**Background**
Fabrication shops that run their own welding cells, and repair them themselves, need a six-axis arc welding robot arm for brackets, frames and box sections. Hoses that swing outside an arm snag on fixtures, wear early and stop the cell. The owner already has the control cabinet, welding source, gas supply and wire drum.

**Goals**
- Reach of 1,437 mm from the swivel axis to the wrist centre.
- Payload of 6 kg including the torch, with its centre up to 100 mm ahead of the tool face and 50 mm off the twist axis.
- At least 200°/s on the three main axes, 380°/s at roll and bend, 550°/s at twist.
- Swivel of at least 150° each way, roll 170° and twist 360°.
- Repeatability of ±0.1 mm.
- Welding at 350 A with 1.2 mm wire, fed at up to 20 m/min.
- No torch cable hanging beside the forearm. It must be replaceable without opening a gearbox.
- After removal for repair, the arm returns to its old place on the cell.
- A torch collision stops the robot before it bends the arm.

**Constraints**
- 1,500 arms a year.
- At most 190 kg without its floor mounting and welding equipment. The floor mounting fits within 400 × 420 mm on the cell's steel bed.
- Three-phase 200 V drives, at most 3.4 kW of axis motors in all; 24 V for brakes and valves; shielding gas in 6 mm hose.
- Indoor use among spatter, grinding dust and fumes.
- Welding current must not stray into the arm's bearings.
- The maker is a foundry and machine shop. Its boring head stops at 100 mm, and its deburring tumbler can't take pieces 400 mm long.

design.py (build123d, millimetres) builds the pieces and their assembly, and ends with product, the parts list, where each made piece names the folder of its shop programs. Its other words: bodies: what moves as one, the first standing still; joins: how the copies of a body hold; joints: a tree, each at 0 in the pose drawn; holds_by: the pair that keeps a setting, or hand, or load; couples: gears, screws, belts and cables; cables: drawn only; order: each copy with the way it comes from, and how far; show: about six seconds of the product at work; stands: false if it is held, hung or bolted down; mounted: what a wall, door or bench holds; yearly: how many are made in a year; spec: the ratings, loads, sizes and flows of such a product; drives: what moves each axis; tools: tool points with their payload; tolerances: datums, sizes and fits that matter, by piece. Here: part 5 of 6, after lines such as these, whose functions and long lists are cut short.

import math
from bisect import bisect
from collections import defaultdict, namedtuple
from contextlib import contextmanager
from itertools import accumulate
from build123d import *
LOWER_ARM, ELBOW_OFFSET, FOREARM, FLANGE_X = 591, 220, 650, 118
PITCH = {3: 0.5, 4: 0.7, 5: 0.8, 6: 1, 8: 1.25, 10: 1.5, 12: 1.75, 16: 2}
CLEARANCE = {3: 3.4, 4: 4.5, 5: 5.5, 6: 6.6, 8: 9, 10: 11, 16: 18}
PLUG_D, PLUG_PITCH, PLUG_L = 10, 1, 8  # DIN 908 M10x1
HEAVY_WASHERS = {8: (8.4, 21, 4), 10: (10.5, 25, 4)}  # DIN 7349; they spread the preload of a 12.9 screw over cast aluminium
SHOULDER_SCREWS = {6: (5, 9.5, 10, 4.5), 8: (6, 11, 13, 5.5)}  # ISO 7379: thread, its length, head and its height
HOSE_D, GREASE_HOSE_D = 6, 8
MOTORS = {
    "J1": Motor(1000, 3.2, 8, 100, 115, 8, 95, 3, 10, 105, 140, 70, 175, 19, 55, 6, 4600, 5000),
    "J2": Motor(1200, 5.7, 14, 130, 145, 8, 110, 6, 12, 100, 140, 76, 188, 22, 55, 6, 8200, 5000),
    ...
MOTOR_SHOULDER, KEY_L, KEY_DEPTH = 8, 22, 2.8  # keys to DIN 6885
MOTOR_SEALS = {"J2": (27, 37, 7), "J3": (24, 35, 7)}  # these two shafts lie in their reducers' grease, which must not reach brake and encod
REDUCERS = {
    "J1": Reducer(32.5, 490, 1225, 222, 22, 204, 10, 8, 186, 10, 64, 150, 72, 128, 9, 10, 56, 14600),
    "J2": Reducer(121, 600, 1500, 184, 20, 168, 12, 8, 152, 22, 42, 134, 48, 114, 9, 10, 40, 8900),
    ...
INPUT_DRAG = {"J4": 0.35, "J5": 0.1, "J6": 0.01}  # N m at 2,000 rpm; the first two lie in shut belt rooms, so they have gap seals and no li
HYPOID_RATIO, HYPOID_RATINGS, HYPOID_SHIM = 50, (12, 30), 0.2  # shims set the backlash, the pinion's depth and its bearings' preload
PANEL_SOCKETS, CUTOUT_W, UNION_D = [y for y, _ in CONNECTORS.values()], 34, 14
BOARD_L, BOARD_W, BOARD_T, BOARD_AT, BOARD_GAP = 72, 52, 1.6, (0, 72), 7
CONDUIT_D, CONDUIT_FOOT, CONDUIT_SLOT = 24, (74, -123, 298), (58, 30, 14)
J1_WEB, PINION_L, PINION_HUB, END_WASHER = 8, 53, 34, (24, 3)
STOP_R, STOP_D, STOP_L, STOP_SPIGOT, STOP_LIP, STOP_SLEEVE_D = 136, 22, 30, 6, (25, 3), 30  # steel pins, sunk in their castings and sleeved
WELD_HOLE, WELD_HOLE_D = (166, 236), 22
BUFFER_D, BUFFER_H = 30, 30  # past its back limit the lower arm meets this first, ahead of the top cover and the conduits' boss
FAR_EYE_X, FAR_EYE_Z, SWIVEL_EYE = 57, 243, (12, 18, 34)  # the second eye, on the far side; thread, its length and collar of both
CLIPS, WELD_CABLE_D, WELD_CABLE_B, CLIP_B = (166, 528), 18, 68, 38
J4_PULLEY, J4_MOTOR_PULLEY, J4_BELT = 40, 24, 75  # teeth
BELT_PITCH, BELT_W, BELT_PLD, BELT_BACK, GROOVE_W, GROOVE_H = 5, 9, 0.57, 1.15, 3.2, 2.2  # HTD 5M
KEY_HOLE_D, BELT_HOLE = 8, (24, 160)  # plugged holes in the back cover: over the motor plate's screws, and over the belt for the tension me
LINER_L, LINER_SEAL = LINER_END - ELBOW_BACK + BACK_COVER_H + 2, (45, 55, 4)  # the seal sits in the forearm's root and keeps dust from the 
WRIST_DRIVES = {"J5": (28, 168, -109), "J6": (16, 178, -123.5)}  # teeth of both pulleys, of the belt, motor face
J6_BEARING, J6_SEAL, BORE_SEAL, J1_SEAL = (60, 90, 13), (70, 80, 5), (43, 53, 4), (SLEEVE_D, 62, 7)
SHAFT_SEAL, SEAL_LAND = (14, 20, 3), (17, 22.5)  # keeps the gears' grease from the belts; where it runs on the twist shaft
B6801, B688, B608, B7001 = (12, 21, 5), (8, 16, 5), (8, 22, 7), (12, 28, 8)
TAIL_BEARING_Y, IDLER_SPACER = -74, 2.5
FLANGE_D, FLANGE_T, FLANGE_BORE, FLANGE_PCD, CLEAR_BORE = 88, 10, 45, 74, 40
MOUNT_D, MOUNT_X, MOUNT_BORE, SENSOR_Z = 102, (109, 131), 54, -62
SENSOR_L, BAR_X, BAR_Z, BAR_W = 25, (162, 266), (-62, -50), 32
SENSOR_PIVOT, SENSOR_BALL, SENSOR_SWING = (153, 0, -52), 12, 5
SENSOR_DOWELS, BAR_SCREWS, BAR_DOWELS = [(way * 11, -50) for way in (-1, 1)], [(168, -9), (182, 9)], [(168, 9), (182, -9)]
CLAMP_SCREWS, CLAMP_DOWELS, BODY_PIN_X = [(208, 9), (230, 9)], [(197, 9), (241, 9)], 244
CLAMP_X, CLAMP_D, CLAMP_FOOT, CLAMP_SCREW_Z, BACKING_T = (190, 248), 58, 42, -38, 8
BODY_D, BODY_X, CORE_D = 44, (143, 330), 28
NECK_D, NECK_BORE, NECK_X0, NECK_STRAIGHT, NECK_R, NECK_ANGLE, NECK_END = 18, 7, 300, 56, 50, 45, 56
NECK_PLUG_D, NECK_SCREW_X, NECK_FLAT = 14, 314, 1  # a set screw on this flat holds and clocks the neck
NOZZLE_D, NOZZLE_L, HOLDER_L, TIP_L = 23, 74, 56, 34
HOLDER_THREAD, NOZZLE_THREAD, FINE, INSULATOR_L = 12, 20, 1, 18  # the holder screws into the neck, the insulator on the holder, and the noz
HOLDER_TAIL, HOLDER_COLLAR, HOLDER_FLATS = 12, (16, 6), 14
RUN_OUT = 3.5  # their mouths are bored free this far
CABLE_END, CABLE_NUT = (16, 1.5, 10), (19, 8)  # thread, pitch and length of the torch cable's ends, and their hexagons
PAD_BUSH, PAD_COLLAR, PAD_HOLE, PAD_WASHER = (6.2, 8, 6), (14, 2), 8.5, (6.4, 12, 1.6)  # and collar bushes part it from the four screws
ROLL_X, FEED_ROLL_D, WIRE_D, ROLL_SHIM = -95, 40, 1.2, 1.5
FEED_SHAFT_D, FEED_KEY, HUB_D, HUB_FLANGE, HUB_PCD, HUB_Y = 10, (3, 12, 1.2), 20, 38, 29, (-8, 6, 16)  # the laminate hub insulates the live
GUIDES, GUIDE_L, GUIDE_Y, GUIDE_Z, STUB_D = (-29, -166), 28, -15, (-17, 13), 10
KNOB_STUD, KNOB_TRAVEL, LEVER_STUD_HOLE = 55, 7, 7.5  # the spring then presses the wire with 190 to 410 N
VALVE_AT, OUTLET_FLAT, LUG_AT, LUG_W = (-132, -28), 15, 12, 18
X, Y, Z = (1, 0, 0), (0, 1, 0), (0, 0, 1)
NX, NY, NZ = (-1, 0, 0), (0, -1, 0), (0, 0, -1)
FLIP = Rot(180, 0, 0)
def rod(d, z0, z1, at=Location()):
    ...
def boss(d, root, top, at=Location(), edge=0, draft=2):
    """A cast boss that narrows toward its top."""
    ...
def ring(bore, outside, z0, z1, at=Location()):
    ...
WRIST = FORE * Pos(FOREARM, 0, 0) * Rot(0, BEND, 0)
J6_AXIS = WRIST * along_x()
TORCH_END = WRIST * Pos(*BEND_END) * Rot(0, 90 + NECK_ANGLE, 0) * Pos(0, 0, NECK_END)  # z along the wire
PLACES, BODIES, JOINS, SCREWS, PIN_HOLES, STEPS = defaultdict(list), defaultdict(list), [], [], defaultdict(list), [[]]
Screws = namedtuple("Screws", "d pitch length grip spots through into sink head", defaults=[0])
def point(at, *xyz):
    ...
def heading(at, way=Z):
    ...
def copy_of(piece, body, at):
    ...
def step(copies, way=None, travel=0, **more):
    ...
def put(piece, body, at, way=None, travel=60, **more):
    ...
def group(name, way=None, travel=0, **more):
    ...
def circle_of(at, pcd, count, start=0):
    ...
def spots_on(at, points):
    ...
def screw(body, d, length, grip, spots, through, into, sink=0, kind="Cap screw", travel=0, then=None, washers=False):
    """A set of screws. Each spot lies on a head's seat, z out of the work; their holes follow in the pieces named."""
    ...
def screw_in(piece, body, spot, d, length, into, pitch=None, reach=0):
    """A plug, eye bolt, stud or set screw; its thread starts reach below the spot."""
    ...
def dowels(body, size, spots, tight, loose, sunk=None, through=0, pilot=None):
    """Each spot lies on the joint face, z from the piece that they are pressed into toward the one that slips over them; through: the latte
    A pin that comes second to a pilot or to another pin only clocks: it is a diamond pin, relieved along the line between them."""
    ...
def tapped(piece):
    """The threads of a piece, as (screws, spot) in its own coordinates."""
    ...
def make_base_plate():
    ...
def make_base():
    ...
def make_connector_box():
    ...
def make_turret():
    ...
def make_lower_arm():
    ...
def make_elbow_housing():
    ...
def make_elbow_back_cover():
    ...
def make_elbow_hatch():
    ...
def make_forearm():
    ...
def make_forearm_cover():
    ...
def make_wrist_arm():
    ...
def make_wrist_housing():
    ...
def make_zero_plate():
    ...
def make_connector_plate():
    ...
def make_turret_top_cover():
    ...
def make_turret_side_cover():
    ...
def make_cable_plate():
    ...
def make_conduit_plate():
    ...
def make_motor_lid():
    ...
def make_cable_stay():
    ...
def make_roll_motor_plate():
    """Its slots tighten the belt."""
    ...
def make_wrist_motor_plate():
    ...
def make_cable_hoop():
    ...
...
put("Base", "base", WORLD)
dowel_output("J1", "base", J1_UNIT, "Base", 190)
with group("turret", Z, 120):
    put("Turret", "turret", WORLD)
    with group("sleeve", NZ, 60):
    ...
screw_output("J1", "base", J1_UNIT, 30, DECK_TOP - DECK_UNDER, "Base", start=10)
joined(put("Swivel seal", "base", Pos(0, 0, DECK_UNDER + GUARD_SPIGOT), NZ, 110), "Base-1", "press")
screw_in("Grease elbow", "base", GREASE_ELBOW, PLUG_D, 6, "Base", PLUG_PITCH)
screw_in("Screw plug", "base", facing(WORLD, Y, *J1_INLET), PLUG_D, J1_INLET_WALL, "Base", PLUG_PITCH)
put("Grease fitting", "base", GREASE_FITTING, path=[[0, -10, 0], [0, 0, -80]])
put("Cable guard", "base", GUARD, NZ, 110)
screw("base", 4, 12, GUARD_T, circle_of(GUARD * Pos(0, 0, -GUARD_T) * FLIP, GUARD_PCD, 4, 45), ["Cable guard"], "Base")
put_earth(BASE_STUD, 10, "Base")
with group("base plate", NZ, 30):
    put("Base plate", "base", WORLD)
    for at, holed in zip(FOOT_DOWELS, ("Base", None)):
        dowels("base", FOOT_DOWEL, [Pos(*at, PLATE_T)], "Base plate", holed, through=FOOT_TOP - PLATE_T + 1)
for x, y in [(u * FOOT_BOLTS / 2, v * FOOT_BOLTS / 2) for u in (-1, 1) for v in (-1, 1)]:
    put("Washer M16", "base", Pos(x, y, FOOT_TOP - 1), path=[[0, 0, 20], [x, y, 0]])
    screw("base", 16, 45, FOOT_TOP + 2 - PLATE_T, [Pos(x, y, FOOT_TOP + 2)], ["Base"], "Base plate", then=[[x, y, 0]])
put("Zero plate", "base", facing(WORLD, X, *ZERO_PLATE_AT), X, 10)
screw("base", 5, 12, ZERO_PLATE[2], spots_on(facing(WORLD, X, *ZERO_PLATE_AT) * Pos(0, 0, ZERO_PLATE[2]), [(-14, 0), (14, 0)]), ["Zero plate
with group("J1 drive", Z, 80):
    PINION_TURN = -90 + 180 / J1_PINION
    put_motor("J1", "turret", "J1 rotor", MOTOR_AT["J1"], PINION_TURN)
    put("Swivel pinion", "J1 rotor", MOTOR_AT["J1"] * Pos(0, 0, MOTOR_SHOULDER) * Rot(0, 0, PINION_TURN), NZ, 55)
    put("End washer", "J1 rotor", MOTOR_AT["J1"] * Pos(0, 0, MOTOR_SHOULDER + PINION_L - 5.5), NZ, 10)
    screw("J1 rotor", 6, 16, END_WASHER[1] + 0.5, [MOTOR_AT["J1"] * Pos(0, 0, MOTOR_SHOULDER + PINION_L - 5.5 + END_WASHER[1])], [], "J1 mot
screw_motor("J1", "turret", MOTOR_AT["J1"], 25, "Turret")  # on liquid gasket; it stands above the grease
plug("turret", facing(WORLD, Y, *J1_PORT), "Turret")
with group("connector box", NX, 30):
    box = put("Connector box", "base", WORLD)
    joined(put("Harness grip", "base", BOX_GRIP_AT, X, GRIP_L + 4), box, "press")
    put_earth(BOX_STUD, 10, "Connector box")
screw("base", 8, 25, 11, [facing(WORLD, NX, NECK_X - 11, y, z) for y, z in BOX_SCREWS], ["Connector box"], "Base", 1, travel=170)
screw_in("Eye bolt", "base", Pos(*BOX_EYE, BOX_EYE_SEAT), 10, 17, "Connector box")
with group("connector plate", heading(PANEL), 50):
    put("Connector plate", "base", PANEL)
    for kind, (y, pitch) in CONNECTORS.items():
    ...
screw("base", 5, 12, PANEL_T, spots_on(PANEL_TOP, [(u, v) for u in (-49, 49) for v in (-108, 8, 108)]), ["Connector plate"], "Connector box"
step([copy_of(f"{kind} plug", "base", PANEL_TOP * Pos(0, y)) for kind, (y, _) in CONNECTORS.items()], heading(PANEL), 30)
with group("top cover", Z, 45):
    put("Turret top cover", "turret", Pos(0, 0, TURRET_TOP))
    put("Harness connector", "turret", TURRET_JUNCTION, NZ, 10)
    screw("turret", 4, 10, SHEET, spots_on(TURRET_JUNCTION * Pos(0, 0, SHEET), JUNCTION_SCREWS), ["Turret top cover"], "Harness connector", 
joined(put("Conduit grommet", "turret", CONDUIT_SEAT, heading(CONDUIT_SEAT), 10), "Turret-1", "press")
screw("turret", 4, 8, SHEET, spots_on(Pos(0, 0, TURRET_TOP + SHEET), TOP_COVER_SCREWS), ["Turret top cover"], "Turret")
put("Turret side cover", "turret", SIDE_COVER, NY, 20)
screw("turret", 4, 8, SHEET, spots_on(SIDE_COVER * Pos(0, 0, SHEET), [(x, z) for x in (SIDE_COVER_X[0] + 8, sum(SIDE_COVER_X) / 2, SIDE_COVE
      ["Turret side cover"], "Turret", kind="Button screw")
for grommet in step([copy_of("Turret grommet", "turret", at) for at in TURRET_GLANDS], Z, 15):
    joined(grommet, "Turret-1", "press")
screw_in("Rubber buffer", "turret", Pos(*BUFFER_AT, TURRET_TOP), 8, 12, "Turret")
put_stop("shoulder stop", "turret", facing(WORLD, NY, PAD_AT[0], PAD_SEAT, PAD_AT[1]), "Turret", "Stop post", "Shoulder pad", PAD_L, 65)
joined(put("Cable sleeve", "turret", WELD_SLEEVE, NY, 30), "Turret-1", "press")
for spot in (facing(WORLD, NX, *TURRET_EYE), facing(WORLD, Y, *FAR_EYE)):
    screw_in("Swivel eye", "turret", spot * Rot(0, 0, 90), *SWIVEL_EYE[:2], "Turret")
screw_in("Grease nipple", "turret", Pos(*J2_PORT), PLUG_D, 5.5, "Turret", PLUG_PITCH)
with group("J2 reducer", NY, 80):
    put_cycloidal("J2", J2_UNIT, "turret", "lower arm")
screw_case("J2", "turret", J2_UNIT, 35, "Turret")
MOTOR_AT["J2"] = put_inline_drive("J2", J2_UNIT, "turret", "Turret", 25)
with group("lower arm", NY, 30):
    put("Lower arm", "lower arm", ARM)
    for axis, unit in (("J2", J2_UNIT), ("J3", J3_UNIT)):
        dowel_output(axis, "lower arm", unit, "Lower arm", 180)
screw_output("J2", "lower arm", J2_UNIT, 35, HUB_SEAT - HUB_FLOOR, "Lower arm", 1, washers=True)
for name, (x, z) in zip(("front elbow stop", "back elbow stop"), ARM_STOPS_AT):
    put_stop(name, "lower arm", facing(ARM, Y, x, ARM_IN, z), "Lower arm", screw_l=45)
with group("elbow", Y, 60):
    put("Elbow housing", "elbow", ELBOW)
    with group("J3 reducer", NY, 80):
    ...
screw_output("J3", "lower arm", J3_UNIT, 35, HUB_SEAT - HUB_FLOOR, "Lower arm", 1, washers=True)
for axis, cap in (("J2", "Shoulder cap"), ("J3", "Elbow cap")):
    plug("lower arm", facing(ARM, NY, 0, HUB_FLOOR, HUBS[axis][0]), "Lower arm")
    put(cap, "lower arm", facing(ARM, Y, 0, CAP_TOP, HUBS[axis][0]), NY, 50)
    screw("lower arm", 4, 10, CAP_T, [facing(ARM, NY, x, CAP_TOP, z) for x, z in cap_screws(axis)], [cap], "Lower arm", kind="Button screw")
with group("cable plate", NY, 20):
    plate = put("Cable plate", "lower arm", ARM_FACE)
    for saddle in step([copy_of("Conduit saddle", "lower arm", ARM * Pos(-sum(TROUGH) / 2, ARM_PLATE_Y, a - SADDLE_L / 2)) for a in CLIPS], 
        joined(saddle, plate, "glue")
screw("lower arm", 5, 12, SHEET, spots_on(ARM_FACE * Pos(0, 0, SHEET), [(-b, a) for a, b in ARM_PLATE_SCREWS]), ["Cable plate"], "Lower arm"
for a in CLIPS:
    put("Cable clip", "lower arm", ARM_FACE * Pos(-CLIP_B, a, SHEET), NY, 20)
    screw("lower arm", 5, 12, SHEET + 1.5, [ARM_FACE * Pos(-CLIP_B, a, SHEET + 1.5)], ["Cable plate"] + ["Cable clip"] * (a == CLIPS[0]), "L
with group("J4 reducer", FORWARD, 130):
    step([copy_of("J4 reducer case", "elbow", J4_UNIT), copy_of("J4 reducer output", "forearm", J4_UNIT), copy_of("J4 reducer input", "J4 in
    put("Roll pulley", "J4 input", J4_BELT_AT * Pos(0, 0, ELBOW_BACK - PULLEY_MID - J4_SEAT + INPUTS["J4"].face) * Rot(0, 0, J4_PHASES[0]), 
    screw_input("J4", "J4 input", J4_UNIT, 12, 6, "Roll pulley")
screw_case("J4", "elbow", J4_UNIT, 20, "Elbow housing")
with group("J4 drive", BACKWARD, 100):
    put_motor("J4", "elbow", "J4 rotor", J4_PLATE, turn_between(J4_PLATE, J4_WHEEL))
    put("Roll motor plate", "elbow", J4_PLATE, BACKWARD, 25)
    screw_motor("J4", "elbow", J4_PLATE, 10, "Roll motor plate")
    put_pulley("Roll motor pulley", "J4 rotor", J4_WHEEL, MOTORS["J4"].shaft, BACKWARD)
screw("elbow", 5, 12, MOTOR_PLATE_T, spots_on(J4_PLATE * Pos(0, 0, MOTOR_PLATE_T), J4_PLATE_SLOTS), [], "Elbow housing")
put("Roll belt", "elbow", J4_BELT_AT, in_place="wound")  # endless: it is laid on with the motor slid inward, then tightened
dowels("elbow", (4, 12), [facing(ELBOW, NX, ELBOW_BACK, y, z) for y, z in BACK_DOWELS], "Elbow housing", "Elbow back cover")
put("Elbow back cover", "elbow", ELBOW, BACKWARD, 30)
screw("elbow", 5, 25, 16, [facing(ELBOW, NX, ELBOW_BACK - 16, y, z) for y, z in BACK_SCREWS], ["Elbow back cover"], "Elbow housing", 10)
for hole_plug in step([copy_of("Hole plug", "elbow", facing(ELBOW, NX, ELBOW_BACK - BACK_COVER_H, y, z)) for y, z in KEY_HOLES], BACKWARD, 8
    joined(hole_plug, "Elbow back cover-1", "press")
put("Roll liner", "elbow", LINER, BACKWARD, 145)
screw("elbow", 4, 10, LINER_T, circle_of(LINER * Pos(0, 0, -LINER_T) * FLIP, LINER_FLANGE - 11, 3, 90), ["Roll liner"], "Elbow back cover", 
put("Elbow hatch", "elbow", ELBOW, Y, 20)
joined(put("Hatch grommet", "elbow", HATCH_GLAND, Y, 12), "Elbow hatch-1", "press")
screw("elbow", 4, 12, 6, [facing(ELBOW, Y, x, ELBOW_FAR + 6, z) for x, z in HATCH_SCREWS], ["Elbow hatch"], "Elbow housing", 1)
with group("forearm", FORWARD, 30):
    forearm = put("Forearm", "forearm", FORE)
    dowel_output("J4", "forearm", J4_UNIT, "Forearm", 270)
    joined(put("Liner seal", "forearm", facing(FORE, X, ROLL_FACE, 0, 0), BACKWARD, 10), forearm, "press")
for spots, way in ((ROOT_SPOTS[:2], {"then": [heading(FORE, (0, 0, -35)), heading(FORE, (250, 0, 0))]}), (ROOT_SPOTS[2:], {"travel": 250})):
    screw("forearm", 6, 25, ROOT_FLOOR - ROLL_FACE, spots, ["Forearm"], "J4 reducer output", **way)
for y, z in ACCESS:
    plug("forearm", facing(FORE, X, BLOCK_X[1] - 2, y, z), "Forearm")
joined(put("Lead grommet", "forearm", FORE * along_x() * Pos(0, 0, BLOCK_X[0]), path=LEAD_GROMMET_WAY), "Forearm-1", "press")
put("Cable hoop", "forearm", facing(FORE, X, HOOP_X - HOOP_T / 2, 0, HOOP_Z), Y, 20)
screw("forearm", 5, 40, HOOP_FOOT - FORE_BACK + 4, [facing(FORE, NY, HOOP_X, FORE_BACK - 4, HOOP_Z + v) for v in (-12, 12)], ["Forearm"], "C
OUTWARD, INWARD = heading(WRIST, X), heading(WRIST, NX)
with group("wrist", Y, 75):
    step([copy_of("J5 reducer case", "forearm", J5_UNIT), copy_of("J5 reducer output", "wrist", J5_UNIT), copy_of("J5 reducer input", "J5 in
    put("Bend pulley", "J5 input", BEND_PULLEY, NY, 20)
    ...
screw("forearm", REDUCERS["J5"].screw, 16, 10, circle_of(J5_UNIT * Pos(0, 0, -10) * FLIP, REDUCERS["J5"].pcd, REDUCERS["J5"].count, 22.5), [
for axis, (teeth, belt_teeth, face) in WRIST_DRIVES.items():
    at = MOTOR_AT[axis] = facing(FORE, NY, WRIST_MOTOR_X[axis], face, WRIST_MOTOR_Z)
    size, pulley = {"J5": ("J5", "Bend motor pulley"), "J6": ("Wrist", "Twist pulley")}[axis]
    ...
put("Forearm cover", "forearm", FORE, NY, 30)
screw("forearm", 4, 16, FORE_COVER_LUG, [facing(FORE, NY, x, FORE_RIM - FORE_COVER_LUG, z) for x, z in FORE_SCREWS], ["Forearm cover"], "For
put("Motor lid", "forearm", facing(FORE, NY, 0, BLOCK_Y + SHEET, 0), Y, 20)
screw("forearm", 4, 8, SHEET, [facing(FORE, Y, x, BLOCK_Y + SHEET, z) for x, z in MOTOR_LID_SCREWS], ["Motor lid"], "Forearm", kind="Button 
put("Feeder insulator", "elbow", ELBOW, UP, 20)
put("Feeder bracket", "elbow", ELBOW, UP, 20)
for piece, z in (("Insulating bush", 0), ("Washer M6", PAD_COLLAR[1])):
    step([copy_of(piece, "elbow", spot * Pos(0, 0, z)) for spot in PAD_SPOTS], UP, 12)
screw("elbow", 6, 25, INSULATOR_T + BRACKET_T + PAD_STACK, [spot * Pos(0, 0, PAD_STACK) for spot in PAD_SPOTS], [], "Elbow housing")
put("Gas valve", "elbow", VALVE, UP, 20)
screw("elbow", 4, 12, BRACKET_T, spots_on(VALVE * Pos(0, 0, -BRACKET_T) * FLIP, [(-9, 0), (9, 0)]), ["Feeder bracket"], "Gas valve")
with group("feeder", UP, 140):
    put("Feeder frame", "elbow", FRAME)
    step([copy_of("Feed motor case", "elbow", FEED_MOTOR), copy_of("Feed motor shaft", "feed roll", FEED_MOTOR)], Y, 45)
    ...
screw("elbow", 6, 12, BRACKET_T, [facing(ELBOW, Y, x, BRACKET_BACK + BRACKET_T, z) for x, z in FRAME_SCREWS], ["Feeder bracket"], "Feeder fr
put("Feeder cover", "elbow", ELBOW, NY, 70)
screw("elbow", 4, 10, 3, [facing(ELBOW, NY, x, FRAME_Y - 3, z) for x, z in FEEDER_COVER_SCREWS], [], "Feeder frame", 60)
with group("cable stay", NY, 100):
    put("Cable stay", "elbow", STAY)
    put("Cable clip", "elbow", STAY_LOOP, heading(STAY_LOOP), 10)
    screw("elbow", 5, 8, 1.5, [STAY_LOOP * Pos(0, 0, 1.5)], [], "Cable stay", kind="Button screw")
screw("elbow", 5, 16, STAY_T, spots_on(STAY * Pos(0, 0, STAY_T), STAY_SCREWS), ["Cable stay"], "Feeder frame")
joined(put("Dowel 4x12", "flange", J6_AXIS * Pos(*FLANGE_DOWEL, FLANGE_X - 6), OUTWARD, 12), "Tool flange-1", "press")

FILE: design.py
with group("torch mount", OUTWARD, 20):
    put("Torch mount", "flange", J6_AXIS)
    dowels("flange", (4, 12), [facing(WRIST, X, MOUNT_X[1], y, z) for y, z in SENSOR_DOWELS], "Torch mount", "Shock sensor")
    step([copy_of("Shock sensor", "flange", WRIST), copy_of("Shock sensor arm", "torch", WRIST)], OUTWARD, 10)
    screw("flange", 10, 25, MOUNT_X[1] - FLANGE_X, [facing(WRIST, NX, FLANGE_X, 0, SENSOR_Z)], ["Torch mount"], "Shock sensor")
screw("flange", 4, 16, 8.5, circle_of(J6_AXIS * Pos(0, 0, FLANGE_X + 8.5), FLANGE_PCD, 6), ["Torch mount"], "Tool flange", 4)
BELOW = heading(WRIST, NZ)
with group("torch", path=[heading(WRIST, (0, 0, -9)), heading(WRIST, (100, 0, 0))]):
    put("Torch core", "torch", J6_AXIS)
    joined(put("Torch body", "torch", J6_AXIS, INWARD, 210), "Torch core-1", "press")  # on the knurl
    joined(put("Dowel 4x12", "torch", WRIST * Pos(BODY_PIN_X, 0, BODY_PIN_FLOOR), heading(WRIST), 12), "Torch body-1", "press")
    screw_in("Torch swivel", "torch", J6_AXIS * Pos(0, 0, BODY_X[0]) * FLIP, CABLE_END[0], CABLE_END[2], "Torch core", CABLE_END[1])
    joined(put("Torch clamp", "torch", J6_AXIS, INWARD, 130), "Torch body-1", "clamp")
    screw("torch", 6, 35, CLAMP_FOOT / 2 + 1, [facing(WRIST, NY, sum(CLAMP_X) / 2, -CLAMP_FOOT / 2, CLAMP_SCREW_Z)], ["Torch clamp"], "Torch clamp")
    with group("torch bar", BELOW, 12):
        put("Torch bar", "torch", WRIST * Pos(0, 0, BAR_Z[0]))
        for spots, loose in ((CLAMP_DOWELS, "Torch clamp"), (BAR_DOWELS, "Shock sensor arm")):
            dowels("torch", (4, 20), spots_on(WRIST * Pos(0, 0, BAR_Z[1]), spots), "Torch bar", loose, sunk=BAR_Z[1] - BAR_Z[0])
    put("Backing plate", "torch", WRIST * Pos(0, 0, BAR_Z[0] - BACKING_T), BELOW, 10)
    screw("torch", 5, 30, 20, [facing(WRIST, NZ, x, y, BAR_Z[0] - BACKING_T) for x, y in CLAMP_SCREWS], ["Backing plate", "Torch bar"], "Torch clamp")
screw("torch", 5, 20, BAR_Z[1] - BAR_Z[0], [facing(WRIST, NZ, x, y, BAR_Z[0]) for x, y in BAR_SCREWS], ["Torch bar"], "Shock sensor arm")
put("Torch neck", "torch", WRIST, OUTWARD, 35)
NECK_SCREW = facing(WRIST, Z, NECK_SCREW_X, 0, NECK_PLUG_D / 2 - NECK_FLAT + 8)
SCREWS.append(Screws(6, PITCH[6], 7, 0, [NECK_SCREW], [], "Torch core", 0))
put("Set screw M6x8", "torch", NECK_SCREW, heading(NECK_SCREW), 20)
put("Tip holder", "torch", TORCH_END, heading(TORCH_END), 15)
screw_in("Contact tip", "torch", TORCH_END * Pos(0, 0, HOLDER_L - 10), 6, 8, "Tip holder")
for piece in ("Nozzle insulator", "Gas nozzle"):
    put(piece, "torch", TORCH_END * Pos(0, 0, HOLDER_COLLAR[1]), heading(TORCH_END), 95)


def wrist_belt(axis):
    teeth, belt_teeth, _ = WRIST_DRIVES[axis]
    return timing_belt(teeth, teeth, belt_teeth)


def placed(piece, shape):
    return [place * shape for place in PLACES[piece]]


if __name__ == "__main__":
    motors = {size: motor_parts(size) for size in MOTORS}
    reducers = {axis: (cycloidal_parts if axis in SEALED else strain_wave_parts)(axis) for axis in REDUCERS}
    bearings = {"Bearing 6801": bearing_rings(B6801), "Bearing 688": bearing_rings(B688), "Bearing 7001": angular_rings(B7001), "Pressure roll": bearing_rings(B608, 0.5),
                "Crossed roller bearing": bearing_rings(J6_BEARING, 0.49)}
    assembly = Compound(children=[
        *placed("Turret", make_turret()),  # Turret
        *placed("Swivel seal", lip_seal(J1_SEAL)),  # Swivel seal
        *placed("J1 reducer input", reducers["J1"]["input"]),  # J1 reducer input
        *placed("J1 reducer case", reducers["J1"]["case"]),  # J1 reducer case
        *placed("J1 reducer carrier", reducers["J1"]["carrier"]),  # J1 reducer carrier
        *placed("J1 reducer discs", reducers["J1"]["discs"]),  # J1 reducer discs
        *placed("O-ring 182.8x2", o_ring(182.8)),  # O-ring 182.8x2
        *placed("O-ring 107x2", o_ring(107)),  # O-ring 107x2
        *placed("Centre gear", make_centre_gear()),  # Centre gear
        *placed("Stop bush", make_stop_bush()),  # Stop bush
        *placed("Stop sleeve", washer(STOP_D - 0.4, STOP_SLEEVE_D, STOP_L - STOP_LIP[1])),  # Stop sleeve
        *placed("Base", make_base()),  # Base
        *placed("Grease elbow", make_grease_elbow()),  # Grease elbow
        *placed("Grease fitting", push_in_fitting(PLUG_D, 6, GREASE_HOSE_D)),  # Grease fitting
        *placed("Swivel sleeve", make_swivel_sleeve()),  # Swivel sleeve
        *placed("Harness grip", make_harness_grip()),  # Harness grip
        *placed("Cable guard", make_cable_guard()),  # Cable guard
        *placed("Base plate", make_base_plate()),  # Base plate
        *placed("Zero plate", make_zero_plate()),  # Zero plate
        *placed("Washer M16", washer(17, 30, 3)),  # Washer M16
        *placed("J1 motor stator", motors["J1"]["stator"]),  # J1 motor stator
        *placed("J1 motor brake", motors["J1"]["brake"]),  # J1 motor brake
        *placed("J1 motor encoder", motors["J1"]["encoder"]),  # J1 motor encoder
        *placed("J1 motor rotor", motors["J1"]["rotor"]),  # J1 motor rotor
        *placed("Parallel key", parallel_key(6, KEY_L)),  # Parallel key
        *placed("Swivel pinion", make_swivel_pinion()),  # Swivel pinion
        *placed("End washer", washer(CLEARANCE[6], *END_WASHER)),  # End washer
        *placed("Screw plug", make_screw_plug()),  # Screw plug
        *placed("Connector box", make_connector_box()),  # Connector box
        *placed("Eye bolt", make_eye_bolt()),  # Eye bolt
        *placed("Swivel eye", make_swivel_eye()),  # Swivel eye
        *placed("Grease nipple", make_grease_nipple()),  # Grease nipple
        *placed("Connector plate", make_connector_plate()),  # Connector plate
        *placed("Heavy-duty socket", heavy_socket("Heavy-duty")),  # Heavy-duty socket
        *placed("Signal socket", heavy_socket("Signal")),  # Signal socket
        *placed("Welding socket", make_welding_socket()),  # Welding socket
        *placed("Gas inlet", make_gas_inlet()),  # Gas inlet
        *placed("Toothed washer", washer(4.3, 8, 1)),  # Toothed washer
        *placed("Earth terminal", make_earth_terminal()),  # Earth terminal
        *placed("Board spacer", washer(3.2, 6, BOARD_GAP)),  # Board spacer
        *placed("Battery board", make_battery_board()),  # Battery board
        *placed("Heavy-duty plug", heavy_plug("Heavy-duty")),  # Heavy-duty plug
        *placed("Signal plug", heavy_plug("Signal")),  # Signal plug
        *placed("Turret top cover", make_turret_top_cover()),  # Turret top cover
        *placed("Harness connector", make_harness_connector()),  # Harness connector
        *placed("Conduit grommet", make_conduit_grommet()),  # Conduit grommet
        *placed("Turret side cover", make_turret_side_cover()),  # Turret side cover
        *placed("Turret grommet", make_turret_grommet()),  # Turret grommet
        *placed("Rubber buffer", bought(None, rod(8, -12, 0), boss(BUFFER_D, 0, BUFFER_H, edge=3, draft=6))),  # Rubber buffer
        *placed("Shoulder pad", make_shoulder_pad()),  # Shoulder pad
        *placed("Stop post", make_stop_post()),  # Stop post
        *placed("Cable sleeve", bought(None, ring(WELD_CABLE_D, WELD_HOLE_D + 0.4, 0, 18))),  # Cable sleeve
        *placed("J2 reducer case", reducers["J2"]["case"]),  # J2 reducer case
        *placed("J2 reducer carrier", reducers["J2"]["carrier"]),  # J2 reducer carrier
        *placed("J2 reducer discs", reducers["J2"]["discs"]),  # J2 reducer discs
        *placed("O-ring 148.8x2", o_ring(148.8)),  # O-ring 148.8x2
        *placed("O-ring 93x2", o_ring(93)),  # O-ring 93x2
        *placed("J2 motor stator", motors["J2"]["stator"]),  # J2 motor stator
        *placed("J2 motor brake", motors["J2"]["brake"]),  # J2 motor brake
        *placed("J2 motor encoder", motors["J2"]["encoder"]),  # J2 motor encoder
        *placed("J2 motor rotor", motors["J2"]["rotor"]),  # J2 motor rotor
        *placed("J2 motor seal", lip_seal(MOTOR_SEALS["J2"])),  # J2 motor seal
        *placed("O-ring 110x2", o_ring(110)),  # O-ring 110x2
        *placed("J2 reducer input", reducers["J2"]["input"]),  # J2 reducer input
        *placed("Lower arm", make_lower_arm()),  # Lower arm
        *placed("Heavy washer M10", washer(*HEAVY_WASHERS[10])),  # Heavy washer M10
        *placed("Elbow housing", make_elbow_housing()),  # Elbow housing
        *placed("J3 reducer case", reducers["J3"]["case"]),  # J3 reducer case
        *placed("J3 reducer carrier", reducers["J3"]["carrier"]),  # J3 reducer carrier
        *placed("J3 reducer discs", reducers["J3"]["discs"]),  # J3 reducer discs
        *placed("O-ring 106.8x2", o_ring(106.8)),  # O-ring 106.8x2
        *placed("O-ring 61x2", o_ring(61)),  # O-ring 61x2
        *placed("J3 motor stator", motors["J3"]["stator"]),  # J3 motor stator
        *placed("J3 motor brake", motors["J3"]["brake"]),  # J3 motor brake
        *placed("J3 motor encoder", motors["J3"]["encoder"]),  # J3 motor encoder
        *placed("J3 motor rotor", motors["J3"]["rotor"]),  # J3 motor rotor
        *placed("J3 motor seal", lip_seal(MOTOR_SEALS["J3"])),  # J3 motor seal
        *placed("O-ring 74x2", o_ring(74)),  # O-ring 74x2
        *placed("J3 reducer input", reducers["J3"]["input"]),  # J3 reducer input
        *placed("Conduit plate", make_conduit_plate()),  # Conduit plate
        *placed("Elbow pad", make_elbow_pad()),  # Elbow pad
        *placed("Shoulder screw 6x10", shouldered(6, 10)),  # Shoulder screw 6x10
        *placed("Heavy washer M8", washer(*HEAVY_WASHERS[8])),  # Heavy washer M8
        *placed("Shoulder cap", make_shoulder_cap()),  # Shoulder cap
        *placed("Elbow cap", make_elbow_cap()),  # Elbow cap
        *placed("Cable plate", make_cable_plate()),  # Cable plate
        *placed("Conduit saddle", make_conduit_saddle()),  # Conduit saddle
        *placed("Cable clip", make_cable_clip()),  # Cable clip
        *placed("J4 reducer case", reducers["J4"]["case"]),  # J4 reducer case
        *placed("J4 reducer output", reducers["J4"]["output"]),  # J4 reducer output
        *placed("J4 reducer input", reducers["J4"]["input"]),  # J4 reducer input
        *placed("Roll pulley", make_roll_pulley()),  # Roll pulley
        *placed("J4 motor stator", motors["J4"]["stator"]),  # J4 motor stator
        *placed("J4 motor brake", motors["J4"]["brake"]),  # J4 motor brake
        *placed("J4 motor encoder", motors["J4"]["encoder"]),  # J4 motor encoder
        *placed("J4 motor rotor", motors["J4"]["rotor"]),  # J4 motor rotor
        *placed("Roll motor plate", make_roll_motor_plate()),  # Roll motor plate
        *placed("Roll motor pulley", small_pulley("Roll motor pulley", J4_MOTOR_PULLEY, MOTORS["J4"].shaft)),  # Roll motor pulley
        *placed("Roll belt", timing_belt(J4_PULLEY, J4_MOTOR_PULLEY, J4_BELT)),  # Roll belt
        *placed("Elbow back cover", make_elbow_back_cover()),  # Elbow back cover
        *placed("Hole plug", make_hole_plug()),  # Hole plug
        *placed("Roll liner", make_roll_liner()),  # Roll liner
        *placed("Elbow hatch", make_elbow_hatch()),  # Elbow hatch
        *placed("Hatch grommet", make_hatch_grommet()),  # Hatch grommet
        *placed("Forearm", make_forearm()),  # Forearm
        *placed("Liner seal", lip_seal(LINER_SEAL)),  # Liner seal
        *placed("Lead grommet", make_lead_grommet()),  # Lead grommet
        *placed("Cable hoop", make_cable_hoop()),  # Cable hoop
        *placed("J5 reducer case", reducers["J5"]["case"]),  # J5 reducer case
        *placed("J5 reducer output", reducers["J5"]["output"]),  # J5 reducer output
        *placed("J5 reducer input", reducers["J5"]["input"]),  # J5 reducer input
        *placed("Bend pulley", make_bend_pulley()),  # Bend pulley
        *placed("Wrist arm", make_wrist_arm()),  # Wrist arm
        *placed("Twist shaft seal", lip_seal(SHAFT_SEAL)),  # Twist shaft seal
        *placed("Bearing 6801 inner ring", bearings["Bearing 6801"]["inner ring"]),  # Bearing 6801 inner ring
        *placed("Bearing 6801 outer ring", bearings["Bearing 6801"]["outer ring"]),  # Bearing 6801 outer ring
        *placed("Pinion cap", make_pinion_cap()),  # Pinion cap
        *placed("Twist shaft", make_twist_shaft()),  # Twist shaft
        *placed("Wrist gear", make_wrist_gear()),  # Wrist gear
        *placed("Bearing 688 inner ring", bearings["Bearing 688"]["inner ring"]),  # Bearing 688 inner ring
        *placed("Bearing 688 outer ring", bearings["Bearing 688"]["outer ring"]),  # Bearing 688 outer ring
        *placed("Idler spacer", washer(B688[0] + 0.1, 10.5, IDLER_SPACER)),  # Idler spacer
        *placed("Idler gear", make_idler_gear()),  # Idler gear
        *placed("Hypoid pinion", make_hypoid_pinion()),  # Hypoid pinion
        *placed("Bearing 7001 inner ring", bearings["Bearing 7001"]["inner ring"]),  # Bearing 7001 inner ring
        *placed("Bearing 7001 outer ring", bearings["Bearing 7001"]["outer ring"]),  # Bearing 7001 outer ring
        *placed("Pinion shim", washer(22, B7001[1] - 0.1, HYPOID_SHIM)),  # Pinion shim
        *placed("Wrist housing", make_wrist_housing()),  # Wrist housing
        *placed("Tool flange", make_tool_flange()),  # Tool flange
        *placed("Bore seal", lip_seal(BORE_SEAL)),  # Bore seal
        *placed("Bearing retainer", make_bearing_retainer()),  # Bearing retainer
        *placed("Twist seal", lip_seal(J6_SEAL)),  # Twist seal
        *placed("Crossed roller bearing inner ring", bearings["Crossed roller bearing"]["inner ring"]),  # Crossed roller bearing inner ring
        *placed("Crossed roller bearing outer ring", bearings["Crossed roller bearing"]["outer ring"]),  # Crossed roller bearing outer ring
        *placed("Hypoid shim", washer(J6_BEARING[0] + 0.1, 69, HYPOID_SHIM)),  # Hypoid shim
        *placed("Hypoid ring gear", make_hypoid_ring_gear()),  # Hypoid ring gear
        *placed("Cable bush", make_cable_bush()),  # Cable bush
        *placed("J5 motor stator", motors["J5"]["stator"]),  # J5 motor stator
        *placed("J5 motor brake", motors["J5"]["brake"]),  # J5 motor brake
        *placed("J5 motor encoder", motors["J5"]["encoder"]),  # J5 motor encoder
        *placed("J5 motor rotor", motors["J5"]["rotor"]),  # J5 motor rotor
        *placed("Wrist motor stator", motors["Wrist"]["stator"]),  # Wrist motor stator
        *placed("Wrist motor brake", motors["Wrist"]["brake"]),  # Wrist motor brake
        *placed("Wrist motor encoder", motors["Wrist"]["encoder"]),  # Wrist motor encoder
        *placed("Wrist motor rotor", motors["Wrist"]["rotor"]),  # Wrist motor rotor
        *placed("Wrist motor plate", make_wrist_motor_plate()),  # Wrist motor plate
        *placed("Bend motor pulley", small_pulley("Bend motor pulley", WRIST_DRIVES["J5"][0], MOTORS["J5"].shaft)),  # Bend motor pulley
        *placed("Bend belt", wrist_belt("J5")),  # Bend belt
        *placed("Twist pulley", small_pulley("Twist pulley", WRIST_DRIVES["J6"][0], MOTORS["Wrist"].shaft)),  # Twist pulley
        *placed("Twist belt", wrist_belt("J6")),  # Twist belt

        *placed("Forearm cover", make_forearm_cover()),  # Forearm cover
        *placed("Motor lid", make_motor_lid()),  # Motor lid
        *placed("Feeder bracket", make_feeder_bracket()),  # Feeder bracket
        *placed("Feeder insulator", make_feeder_insulator()),  # Feeder insulator
        *placed("Insulating bush", make_insulating_bush()),  # Insulating bush
        *placed("Washer M6", washer(*PAD_WASHER)),  # Washer M6
        *placed("Gas valve", make_gas_valve()),  # Gas valve
        *placed("Feeder frame", make_feeder_frame()),  # Feeder frame
        *placed("Feed motor case", make_feed_motor_case()),  # Feed motor case
        *placed("Feed motor shaft", make_feed_motor_shaft()),  # Feed motor shaft
        *placed("Guide block", make_guide_block()),  # Guide block
        *placed("Wire outlet", make_wire_outlet()),  # Wire outlet
        *placed("Washer M10", washer(10.5, 20, 2)),  # Washer M10
        *placed("Outlet nut", make_outlet_nut()),  # Outlet nut
        *placed("Torch cable end", make_torch_cable_end()),  # Torch cable end
        *placed("Gas fitting", push_in_fitting(5, 5, HOSE_D)),  # Gas fitting
        *placed("Welding lug", make_welding_lug()),  # Welding lug
        *placed("Spring washer", washer(6.4, 14, 2)),  # Spring washer
        *placed("Diamond pin 4x12", diamond_pin(4, 12, 6)),  # Diamond pin 4x12
        *placed("Diamond pin 4x20", diamond_pin(4, 20, 8)),  # Diamond pin 4x20
        *placed("Diamond pin 6x16", diamond_pin(6, 16, 8)),  # Diamond pin 6x16
        *placed("Diamond pin 8x20", diamond_pin(8, 20, 10)),  # Diamond pin 8x20
        *placed("Wire inlet", make_wire_inlet()),  # Wire inlet
        *placed("Conduit coupling", make_conduit_coupling()),  # Conduit coupling
        *placed("Wire guide", make_wire_guide()),  # Wire guide
        *placed("Feed key", parallel_key(*FEED_KEY[:2])),  # Feed key
        *placed("Roll hub", make_roll_hub()),  # Roll hub
        *placed("Hub washer", washer(4.3, 12, 1)),  # Hub washer
        *placed("Feed roll", make_feed_roll()),  # Feed roll
        *placed("Pressure lever", make_pressure_lever()),  # Pressure lever
        *placed("Roll shim", washer(B608[0], 14, ROLL_SHIM)),  # Roll shim
        *placed("Pressure roll inner ring", bearings["Pressure roll"]["inner ring"]),  # Pressure roll inner ring
        *placed("Pressure roll outer ring", bearings["Pressure roll"]["outer ring"]),  # Pressure roll outer ring
        *placed("Shoulder screw 8x16", shouldered(8, 16)),  # Shoulder screw 8x16
        *placed("Pressure spring", make_pressure_spring()),  # Pressure spring
        *placed("Knob", make_knob()),  # Knob
        *placed("Feeder cover", make_feeder_cover()),  # Feeder cover
        *placed("Cable stay", make_cable_stay()),  # Cable stay
        *placed("Torch mount", make_torch_mount()),  # Torch mount
        *placed("Shock sensor", make_shock_sensor()),  # Shock sensor
        *placed("Shock sensor arm", make_shock_sensor_arm()),  # Shock sensor arm
        *placed("Torch core", make_torch_core()),  # Torch core
        *placed("Torch swivel", make_torch_swivel()),  # Torch swivel
        *placed("Torch neck", make_torch_neck()),  # Torch neck
        *placed("Tip holder", make_tip_holder()),  # Tip holder
        *placed("Torch body", make_torch_body()),  # Torch body
        *placed("Contact tip", make_contact_tip()),  # Contact tip
        *placed("Nozzle insulator", make_nozzle_insulator()),  # Nozzle insulator
        *placed("Gas nozzle", make_gas_nozzle()),  # Gas nozzle
        *placed("Torch clamp", make_torch_clamp()),  # Torch clamp
        *placed("Torch bar", make_torch_bar()),  # Torch bar
        *placed("Backing plate", make_backing_plate()),  # Backing plate
        *placed("Button screw M4x8", fastener("Button screw M4x8")),  # Button screw M4x8
        *placed("Button screw M4x10", fastener("Button screw M4x10")),  # Button screw M4x10
        *placed("Button screw M4x12", fastener("Button screw M4x12")),  # Button screw M4x12
        *placed("Button screw M5x8", fastener("Button screw M5x8")),  # Button screw M5x8
        *placed("Button screw M5x12", fastener("Button screw M5x12")),  # Button screw M5x12
        *placed("Cap screw M3x10", fastener("Cap screw M3x10")),  # Cap screw M3x10
        *placed("Cap screw M3x12", fastener("Cap screw M3x12")),  # Cap screw M3x12
        *placed("Cap screw M3x16", fastener("Cap screw M3x16")),  # Cap screw M3x16
        *placed("Cap screw M3x20", fastener("Cap screw M3x20")),  # Cap screw M3x20
        *placed("Cap screw M4x6", fastener("Cap screw M4x6")),  # Cap screw M4x6
        *placed("Cap screw M4x8", fastener("Cap screw M4x8")),  # Cap screw M4x8
        *placed("Cap screw M4x10", fastener("Cap screw M4x10")),  # Cap screw M4x10
        *placed("Cap screw M4x12", fastener("Cap screw M4x12")),  # Cap screw M4x12
        *placed("Cap screw M4x16", fastener("Cap screw M4x16")),  # Cap screw M4x16
        *placed("Cap screw M4x20", fastener("Cap screw M4x20")),  # Cap screw M4x20
        *placed("Cap screw M5x12", fastener("Cap screw M5x12")),  # Cap screw M5x12
        *placed("Cap screw M5x14", fastener("Cap screw M5x14")),  # Cap screw M5x14
        *placed("Cap screw M5x16", fastener("Cap screw M5x16")),  # Cap screw M5x16
        *placed("Cap screw M5x20", fastener("Cap screw M5x20")),  # Cap screw M5x20
        *placed("Cap screw M5x25", fastener("Cap screw M5x25")),  # Cap screw M5x25
        *placed("Cap screw M5x30", fastener("Cap screw M5x30")),  # Cap screw M5x30
        *placed("Cap screw M5x40", fastener("Cap screw M5x40")),  # Cap screw M5x40
        *placed("Cap screw M6x12", fastener("Cap screw M6x12")),  # Cap screw M6x12
        *placed("Cap screw M6x16", fastener("Cap screw M6x16")),  # Cap screw M6x16
        *placed("Cap screw M6x25", fastener("Cap screw M6x25")),  # Cap screw M6x25
        *placed("Cap screw M6x30", fastener("Cap screw M6x30")),  # Cap screw M6x30
        *placed("Cap screw M6x35", fastener("Cap screw M6x35")),  # Cap screw M6x35
        *placed("Cap screw M8x20", fastener("Cap screw M8x20")),  # Cap screw M8x20
        *placed("Cap screw M8x25", fastener("Cap screw M8x25")),  # Cap screw M8x25
        *placed("Cap screw M8x35", fastener("Cap screw M8x35")),  # Cap screw M8x35
        *placed("Cap screw M10x25", fastener("Cap screw M10x25")),  # Cap screw M10x25
        *placed("Cap screw M10x30", fastener("Cap screw M10x30")),  # Cap screw M10x30
        *placed("Cap screw M10x35", fastener("Cap screw M10x35")),  # Cap screw M10x35
        *placed("Cap screw M10x40", fastener("Cap screw M10x40")),  # Cap screw M10x40
        *placed("Cap screw M10x45", fastener("Cap screw M10x45")),  # Cap screw M10x45
        *placed("Cap screw M10x65", fastener("Cap screw M10x65")),  # Cap screw M10x65
        *placed("Cap screw M16x45", fastener("Cap screw M16x45")),  # Cap screw M16x45
        *placed("Cover screw M3x10", fastener("Cover screw M3x10")),  # Cover screw M3x10
        *placed("Cover screw M4x16", fastener("Cover screw M4x16")),  # Cover screw M4x16
        *placed("Set screw M4x5", fastener("Set screw M4x5")),  # Set screw M4x5
        *placed("Set screw M5x10", fastener("Set screw M5x10")),  # Set screw M5x10
        *placed("Set screw M6x8", fastener("Set screw M6x8")),  # Set screw M6x8
        *placed("Dowel 4x12", dowel_pin(4, 12)),  # Dowel 4x12
        *placed("Dowel 4x20", dowel_pin(4, 20)),  # Dowel 4x20
        *placed("Dowel 8x20", dowel_pin(8, 20)),  # Dowel 8x20
        *placed("Dowel 10x40", dowel_pin(10, 40)),  # Dowel 10x40
    ])

# ================================================================ product
WHITE, GREY, BLACK = "#f0eff5 paint", "#4a464c paint", "#1c1c1e paint"
IRON, CAST_AL, BAR_AL, SHEET_STEEL, GEAR_STEEL = "ductile iron", "aluminium A356", "aluminium 6061-T6", "steel DC01", "case-hardening steel 16MnCr5"
MADE = {
    "Base plate": ("mild steel S235", GREY), "Base": (IRON, GREY), "Connector box": (CAST_AL, GREY), "Connector plate": (SHEET_STEEL, GREY), "Battery board": ("FR4", "green plastic"),
    "Swivel sleeve": (BAR_AL, "grey anodised aluminium"), "Turret": (IRON, GREY), "Centre gear": (GEAR_STEEL, "steel"), "Swivel pinion": (GEAR_STEEL, "steel"), "Stop bush": ("steel C45", "blackened steel"),
    "Stop post": ("steel C45", "blackened steel"), "Conduit plate": (SHEET_STEEL, WHITE), "Conduit saddle": ("rubber NBR", "black rubber"), "Motor lid": (SHEET_STEEL, WHITE),
    "Turret top cover": (SHEET_STEEL, GREY), "Turret side cover": (SHEET_STEEL, GREY), "Shoulder pad": ("rubber NBR", "black rubber"),
    "Lower arm": (CAST_AL, WHITE), "Shoulder cap": ("aluminium 1050-H14", WHITE), "Elbow cap": ("aluminium 1050-H14", WHITE), "Cable plate": (SHEET_STEEL, WHITE),
    "Elbow housing": (CAST_AL, WHITE), "Elbow back cover": (CAST_AL, WHITE), "Elbow hatch": (CAST_AL, WHITE), "Elbow pad": ("rubber NBR", "black rubber"),
    "Roll pulley": (BAR_AL, "aluminium"), "Roll motor plate": ("mild steel S235", "zinc steel"), "Roll liner": (BAR_AL, "grey anodised aluminium"),
    "Forearm": (CAST_AL, WHITE), "Forearm cover": (CAST_AL, WHITE), "Cable hoop": (BAR_AL, WHITE), "Wrist motor plate": ("mild steel S235", "zinc steel"), "Bend pulley": (BAR_AL, "aluminium"),
    "Wrist arm": (CAST_AL, WHITE), "Wrist housing": (CAST_AL, WHITE), "Twist shaft": ("alloy steel 42CrMo4", "steel"), "Wrist gear": (GEAR_STEEL, "steel"), "Idler gear": (GEAR_STEEL, "steel"),
    "Pinion cap": (BAR_AL, WHITE), "Bearing retainer": (BAR_AL, WHITE), "Tool flange": ("steel C45", "steel"), "Cable bush": (BAR_AL, "grey anodised aluminium"),
    "Torch mount": (BAR_AL, "aluminium"), "Torch bar": (BAR_AL, "aluminium"), "Backing plate": (BAR_AL, "black anodised aluminium"), "Torch clamp": ("phenolic laminate", "black plastic"),
    "Torch body": ("phenolic laminate", "black plastic"), "Torch core": ("brass C360", "brass"), "Tip holder": ("brass C360", "brass"), "Gas nozzle": ("copper", "chrome"),
    "Feeder bracket": ("mild steel S235", BLACK), "Cable stay": ("mild steel S235", BLACK), "Roll hub": ("phenolic laminate", "black plastic"), "Feeder frame": (BAR_AL, "aluminium"), "Feed roll": (GEAR_STEEL, "steel"), "Guide block": ("phenolic laminate", "black plastic"),
    "Pressure lever": (BAR_AL, "aluminium"), "Pressure spring": ("spring steel", "steel"), "Wire outlet": ("brass C360", "brass"), "Wire inlet": ("brass C360", "brass"), "Feeder cover": ("PC-ABS V0", "#1c1c1e plastic"),
    "Zero plate": ("mild steel S235", "zinc steel"), "Cable guard": ("acetal (POM)", "black plastic"), "Feeder insulator": ("phenolic laminate", "black plastic"),
    "Harness grip": ("rubber NBR", "black rubber"), "Turret grommet": ("rubber NBR", "black rubber"), "Hatch grommet": ("rubber NBR", "black rubber"),
}


def sold(name, material, finish, grams, thread=None):
    """A bought part; thread is its own: diameter, pitch, and from where to where on z."""
    male = [{"male": True, "d": thread[0], "pitch": thread[1], "from": [0, 0, thread[2]], "to": [0, 0, thread[3]]}] if thread else []
    return {"bought": name, "material": material, "finish": finish, "grams": grams, **({"threads": male} if male else {})}


BOUGHT = {
    "Swivel seal": sold("radial shaft seal DIN3760 {}x{}x{} NBR".format(*J1_SEAL), "rubber NBR", "black rubber", 12),
    "Liner seal": sold("radial shaft seal {}x{}x{} NBR".format(*LINER_SEAL), "rubber NBR", "black rubber", 5),
    "Twist shaft seal": sold("radial shaft seal {}x{}x{} FKM, for grease, 10 m/s".format(*SHAFT_SEAL), "rubber FKM", "black rubber", 1),
    "Twist seal": sold("radial shaft seal {}x{}x{} NBR".format(*J6_SEAL), "rubber NBR", "black rubber", 8),
    "Bore seal": sold("radial shaft seal {}x{}x{} NBR".format(*BORE_SEAL), "rubber NBR", "black rubber", 4),
    "Washer M16": {"bought": "ISO7089 M16"}, "Washer M10": {"bought": "ISO7089 M10"}, "Washer M6": {"bought": "ISO7089 M6"},
    "Insulating bush": sold("insulating collar bush for M6, glass-epoxy, {}x{}x{}, collar {}x{}".format(*PAD_BUSH, *PAD_COLLAR), "FR4", "green plastic", 0.7),
    **{f"Pressure roll {part} ring": sold("insulating hybrid ball bearing {}x{}x{}, ceramic balls, sealed".format(*B608), "bearing steel", "steel", grams) for part, grams in (("inner", 4), ("outer", 7))},
    **{f"Bearing 7001 {part} ring": sold("angular contact ball bearing 7001 C, {}x{}x{}, C 5.4 kN".format(*B7001), "bearing steel", "steel", grams) for part, grams in (("inner", 8), ("outer", 13))},
    "Pinion shim": sold(f"shim ring 22x{B7001[1]}x{HYPOID_SHIM}, steel, picked for the pinion's depth and preload", "steel", "steel", 0.4),
    "Idler spacer": sold(f"spacer ring {B688[0]}x10.5x{IDLER_SPACER}, steel", "steel", "steel", 0.7),
    "Roll shim": sold(f"shim ring DIN988 8x14x{ROLL_SHIM}, steel", "steel", "steel", 0.4),
    "Hypoid shim": sold(f"shim ring {J6_BEARING[0]}x69x{HYPOID_SHIM}, steel, picked for the backlash", "steel", "steel", 1.4),
    **{f"Heavy washer M{d}": sold("heavy washer DIN7349 {}x{}x{}, hardened 300 HV".format(*size), "steel", "zinc steel", d + 2) for d, size in HEAVY_WASHERS.items()},
    "Hub washer": sold("large washer DIN9021 4.3x12x1, steel", "steel", "zinc steel", 0.8),
    "Spring washer": sold("conical spring washer DIN6796 M6, spring steel", "spring steel", "zinc steel", 1.4),
    "Outlet nut": {**sold("thin nut DIN439 M10x1, brass", "brass", "brass", 7), "threads": [{"male": False, "d": STUB_D, "pitch": FINE, "from": [0, 0, 0], "to": [0, 0, 5]}]},
    "Stop sleeve": sold(f"buffer sleeve {STOP_D}x{STOP_SLEEVE_D}x{STOP_L - STOP_LIP[1]}, polyurethane rubber 90 Shore A", "polyurethane rubber", "black rubber", 11),
    "Hole plug": sold(f"blind grommet for an {KEY_HOLE_D} mm hole", "rubber EPDM", "white plastic", 0.4),
    **{f"Shoulder screw {d}x{grip}": sold(f"shoulder screw ISO7379 {d}x{grip} M{thread}", "steel", "blackened steel", grams, (thread, PITCH[thread], -grip, -grip - length))
       for d, grip, grams in ((6, 10, 6), (8, 16, 13)) for thread, length, *_ in [SHOULDER_SCREWS[d]]},
    "Toothed washer": sold("toothed lock washer DIN6798 A 4.3, steel", "steel", "zinc steel", 0.3),
    "Earth terminal": sold("ring terminal M4 for the 2.5 mm2 earth wire", "copper", "nickel", 1),
    "Cable sleeve": sold(f"rubber grommet sleeve for {WELD_CABLE_D} mm cable in a {WELD_HOLE_D} mm hole", "rubber EPDM", "black rubber", 3),
    "Lead grommet": sold("slit rubber grommet for four leads of 5 and 6 mm", "rubber EPDM", "black rubber", 4),
    "Wire guide": sold(f"wire guide M6 for {WIRE_D} mm wire, bore 1.6", "brass", "brass", 12, (6, 1, 0, -8)),
    "Torch cable end": sold("end fitting M16x1.5 of a coaxial torch cable, 350 A, with swivel and gas seal", "brass", "brass", 32, (*CABLE_END[:2], 0, -CABLE_END[2])),
    "Torch swivel": sold("rotary connector M16x1.5 of a coaxial torch cable, 350 A, endless, insulated, with gas seal and a two-way slip ring for 24 V 1 A", "brass", "black plastic", 95, (*CABLE_END[:2], 0, -CABLE_END[2])),
    "End washer": sold("large washer DIN440 M6, steel", "steel", "zinc steel", 9),
    "Parallel key": sold(f"parallel key DIN6885 A 6x6x{KEY_L}, steel C45", "steel", "steel", 6),
    "Feed key": sold("parallel key DIN6885 A {0}x{0}x{1}, steel C45".format(*FEED_KEY), "steel", "steel", 1),
    "Screw plug": sold("screw plug DIN908 M10x1, steel, hexagon socket 5, with captive nitrile seal", "steel", "zinc steel", 7, (PLUG_D, PLUG_PITCH, 0, -PLUG_L)),
    "Eye bolt": sold("eye bolt DIN580 M10, 230 kg, steel C15E, zinc-plated", "forged steel C15E", "zinc steel", 93, (10, 1.5, 0, -17)),
    "Swivel eye": sold(f"swivel eye bolt M{SWIVEL_EYE[0]}, 750 kg in any direction, forged alloy steel", "alloy steel 42CrMo4", "zinc steel", 190, (SWIVEL_EYE[0], PITCH[SWIVEL_EYE[0]], 0, -SWIVEL_EYE[1])),
    "Grease nipple": sold("grease nipple M10x1, DIN 71412 A, straight, with dust cap", "zinc steel", "black plastic", 7, (PLUG_D, PLUG_PITCH, 0, -5.5)),
    "Rubber buffer": sold(f"buffer {BUFFER_D} x {BUFFER_H}, polyurethane rubber 90 Shore A, one stud M8", "polyurethane rubber", "black rubber", 34, (8, 1.25, 0, -12)),
    **{f"Heavy-duty {part}": sold("heavy-duty connector size 10 B: bulkhead housing and latched hood, 42 poles and earth, 250 V 10 A", "aluminium", "#55555a paint", grams) for part, grams in (("socket", 190), ("plug", 240))},
    **{f"Signal {part}": sold("heavy-duty connector size 6 B: bulkhead housing and latched hood, 24 poles and earth, 250 V 10 A", "aluminium", "#55555a paint", grams) for part, grams in (("socket", 150), ("plug", 200))},
    "Welding socket": sold("welding panel socket 50-70, 400 A, insulated", "brass", "black plastic", 130),
    "Gas inlet": sold(f"push-in bulkhead union M{UNION_D}x1, for {HOSE_D} mm hose at both ends", "brass", "nickel", 28, (UNION_D, FINE, 0, -18)),
    "Grease fitting": sold(f"push-in fitting M10x1 for {GREASE_HOSE_D} mm grease hose, with coated thread", "brass", "nickel", 16, (PLUG_D, PLUG_PITCH, 0, -6)),
    "Grease elbow": sold(f"push-in swivel elbow M10x1 for {GREASE_HOSE_D} mm grease hose, with seal", "brass", "nickel", 26, (PLUG_D, PLUG_PITCH, 0, -6)),
    "Gas fitting": sold(f"push-in fitting M5 for {HOSE_D} mm hose", "brass", "nickel", 6, (5, 0.8, 0, -5)),
    "Board spacer": sold(f"spacer sleeve 3.2 x 6 x {BOARD_GAP}, brass", "brass", "nickel", 1.2),
    "Harness connector": sold("multi-pole distribution connector with cable clamps, 60 terminals, 250 V 15 A", "PA6", "black plastic", 70),
    "Conduit grommet": sold(f"rubber cord grip for two {CONDUIT_D} mm conduits", "rubber EPDM", "black rubber", 5),
    "Cable clip": sold(f"P-clip DIN3016 {WELD_CABLE_D} mm, steel with a rubber lining", "steel", "zinc steel", 12),
    "Roll belt": sold(f"timing belt HTD {J4_BELT * BELT_PITCH}-5M-{BELT_W}", "rubber CR", "black rubber", 14),
    "Bend belt": sold(f"timing belt HTD {WRIST_DRIVES['J5'][1] * BELT_PITCH}-5M-{BELT_W}", "rubber CR", "black rubber", 30),
    "Twist belt": sold(f"timing belt HTD {WRIST_DRIVES['J6'][1] * BELT_PITCH}-5M-{BELT_W}", "rubber CR", "black rubber", 32),
    "Roll motor pulley": sold(f"timing pulley HTD 5M, {J4_MOTOR_PULLEY} teeth, flanged, bore 11", "aluminium", "aluminium", 50),
    "Bend motor pulley": sold(f"timing pulley HTD 5M, {WRIST_DRIVES['J5'][0]} teeth, flanged, bore 8", "aluminium", "aluminium", 52),
    "Twist pulley": sold(f"timing pulley HTD 5M, {WRIST_DRIVES['J6'][0]} teeth, flanged, bore 8", "aluminium", "aluminium", 16),
    **{f"Hypoid {part}": sold(f"hypoid reducer gear set {HYPOID_RATIO}:1, hardened and lapped", "steel", "steel", grams) for part, grams in (("pinion", 55), ("ring gear", 370))},
    **{f"Bearing 6801 {part} ring": {"bought": "BEARING 6801"} for part in ("inner", "outer")},
    **{f"Bearing 688 {part} ring": sold("ball bearing 688-2RS, {}x{}x{}, radial clearance MC6, sealed and greased for life".format(*B688), "bearing steel", "steel", grams) for part, grams in (("inner", 1.5), ("outer", 2.5))},  # both rings are pressed, which takes up most of that clearance
    **{f"Crossed roller bearing {part} ring": sold("crossed roller bearing {}x{}x{}".format(*J6_BEARING), "bearing steel", "steel", grams) for part, grams in (("inner", 100), ("outer", 130))},
    "Gas valve": sold("solenoid gas valve 2/2, 24 V 4 W, for 6 mm hose", "brass", "#2c4f8a plastic", 150),
    **{f"Feed motor {part}": sold("servo gear motor 24 V 65 W with encoder, 3 N m at 200 rpm", "steel", finish, grams) for part, finish, grams in (("case", BLACK, 1200), ("shaft", "steel", 35))},
    "Welding lug": sold(f"cable lug 70 mm2, bent 90 degrees, M6, narrow palm {LUG_W} wide, with sleeve", "copper", "black plastic", 35),
    "Conduit coupling": sold("quick coupling for wire conduit, M10x1", "brass", "#d9a017 anodised aluminium", 60, (PLUG_D, PLUG_PITCH, 0, -PLUG_L)),
    "Knob": sold(f"knurled knob 29 mm with steel stud M6x{KNOB_STUD}, 8.8", "PA6", "black plastic", 24, (6, 1, -20, -KNOB_STUD)),
    **{piece: sold(f"torch shock sensor, sprung to its seat, yields {SENSOR_SWING} degrees, normally closed switch 24 V", "aluminium", "aluminium", grams) for piece, grams in (("Shock sensor", 110), ("Shock sensor arm", 50))},
    "Torch neck": {**sold(f"plug-in swan neck {NECK_ANGLE} degrees of a gas-cooled robot torch, 350 A, insulated", "copper", BLACK, 240),
                   "threads": [{"male": False, "d": HOLDER_THREAD, "pitch": FINE, "from": point(WRIST.inverse() * TORCH_END, 0, 0, -RUN_OUT), "to": point(WRIST.inverse() * TORCH_END, 0, 0, -HOLDER_TAIL - 2)}]},
    "Nozzle insulator": sold(f"nozzle insulator of a 350 A torch, glass-fibre silicone for 450 C with brass threads M{HOLDER_THREAD}x1 and M{NOZZLE_THREAD}x1", "brass", "brass", 24),
    "Contact tip": sold("contact tip M6 for 1.2 mm wire, CuCrZr", "copper", "copper", 13, (6, 1, 0, -8)),
}
for size, m in MOTORS.items():
    name = f"AC servo motor 200 V {m.watts} W, {m.torque} N m, {m.top_rpm} rpm at most, with 24 V holding brake {m.brake_torque} N m and absolute encoder"
    if size in MOTOR_SEALS:
        name += ", and FKM shaft seal {}x{}x{}".format(*MOTOR_SEALS[size])
        BOUGHT[f"{size} motor seal"] = sold(name, "rubber FKM", "black rubber", 5)
    for part, share, finish in (("stator", 0.55, BLACK), ("rotor", 0.2, "steel"), ("brake", 0.19, BLACK), ("encoder", 0.06, "black plastic")):
        BOUGHT[f"{size} motor {part}"] = sold(name, "steel", finish, round(m.grams * share))
for axis, u in REDUCERS.items():
    kind, shares = ("cycloidal", {"case": 0.41, "carrier": 0.47, "discs": 0.09, "input": 0.03}) if axis in SEALED else ("hollow strain wave", {"case": 0.53, "output": 0.29, "input": 0.18})
    drag = f", gap-sealed input with {INPUT_DRAG[axis]} N m of drag" if axis in INPUT_DRAG else ""
    for part, share in shares.items():
        BOUGHT[f"{axis} reducer {part}"] = sold(f"{kind} reducer {u.ratio}:1, {u.rated} N m, with output bearing and seal{drag}", "steel", "steel", round(u.grams * share))
for piece in PLACES:
    kind, size = piece.rsplit(" ", 1) if " " in piece else (piece, "")
    if standard := {"Cap screw": "ISO4762", "Cover screw": "ISO4762", "Button screw": "ISO7380", "Set screw": "ISO4026", "Dowel": "ISO2338", "O-ring": "ORING"}.get(kind):
        BOUGHT[piece] = {"bought": f"{standard} {size}", **({"finish": "zinc steel"} if kind in ("Cover screw", "Button screw") else {})}
    elif kind == "Diamond pin":
        d, length = map(int, size.split("x"))
        BOUGHT[piece] = sold(f"diamond locating pin {size}, head f7, hardened steel", "hardened steel", "steel", round(d * d * length / 200, 1))
    elif piece in BOUGHT and (holes := tapped(piece)):
        BOUGHT[piece]["threads"] = [{"male": False, "d": s.d, "pitch": s.pitch, "from": point(spot, 0, 0, -s.grip), "to": point(spot, 0, 0, -s.length - 2 * s.pitch)} for s, spot in holes]


def fine_threads(*rows):
    return {"threads": [{"male": male, "d": d, "pitch": FINE, "from": [0, 0, z0], "to": [0, 0, z1]} for male, d, z0, z1 in rows]}
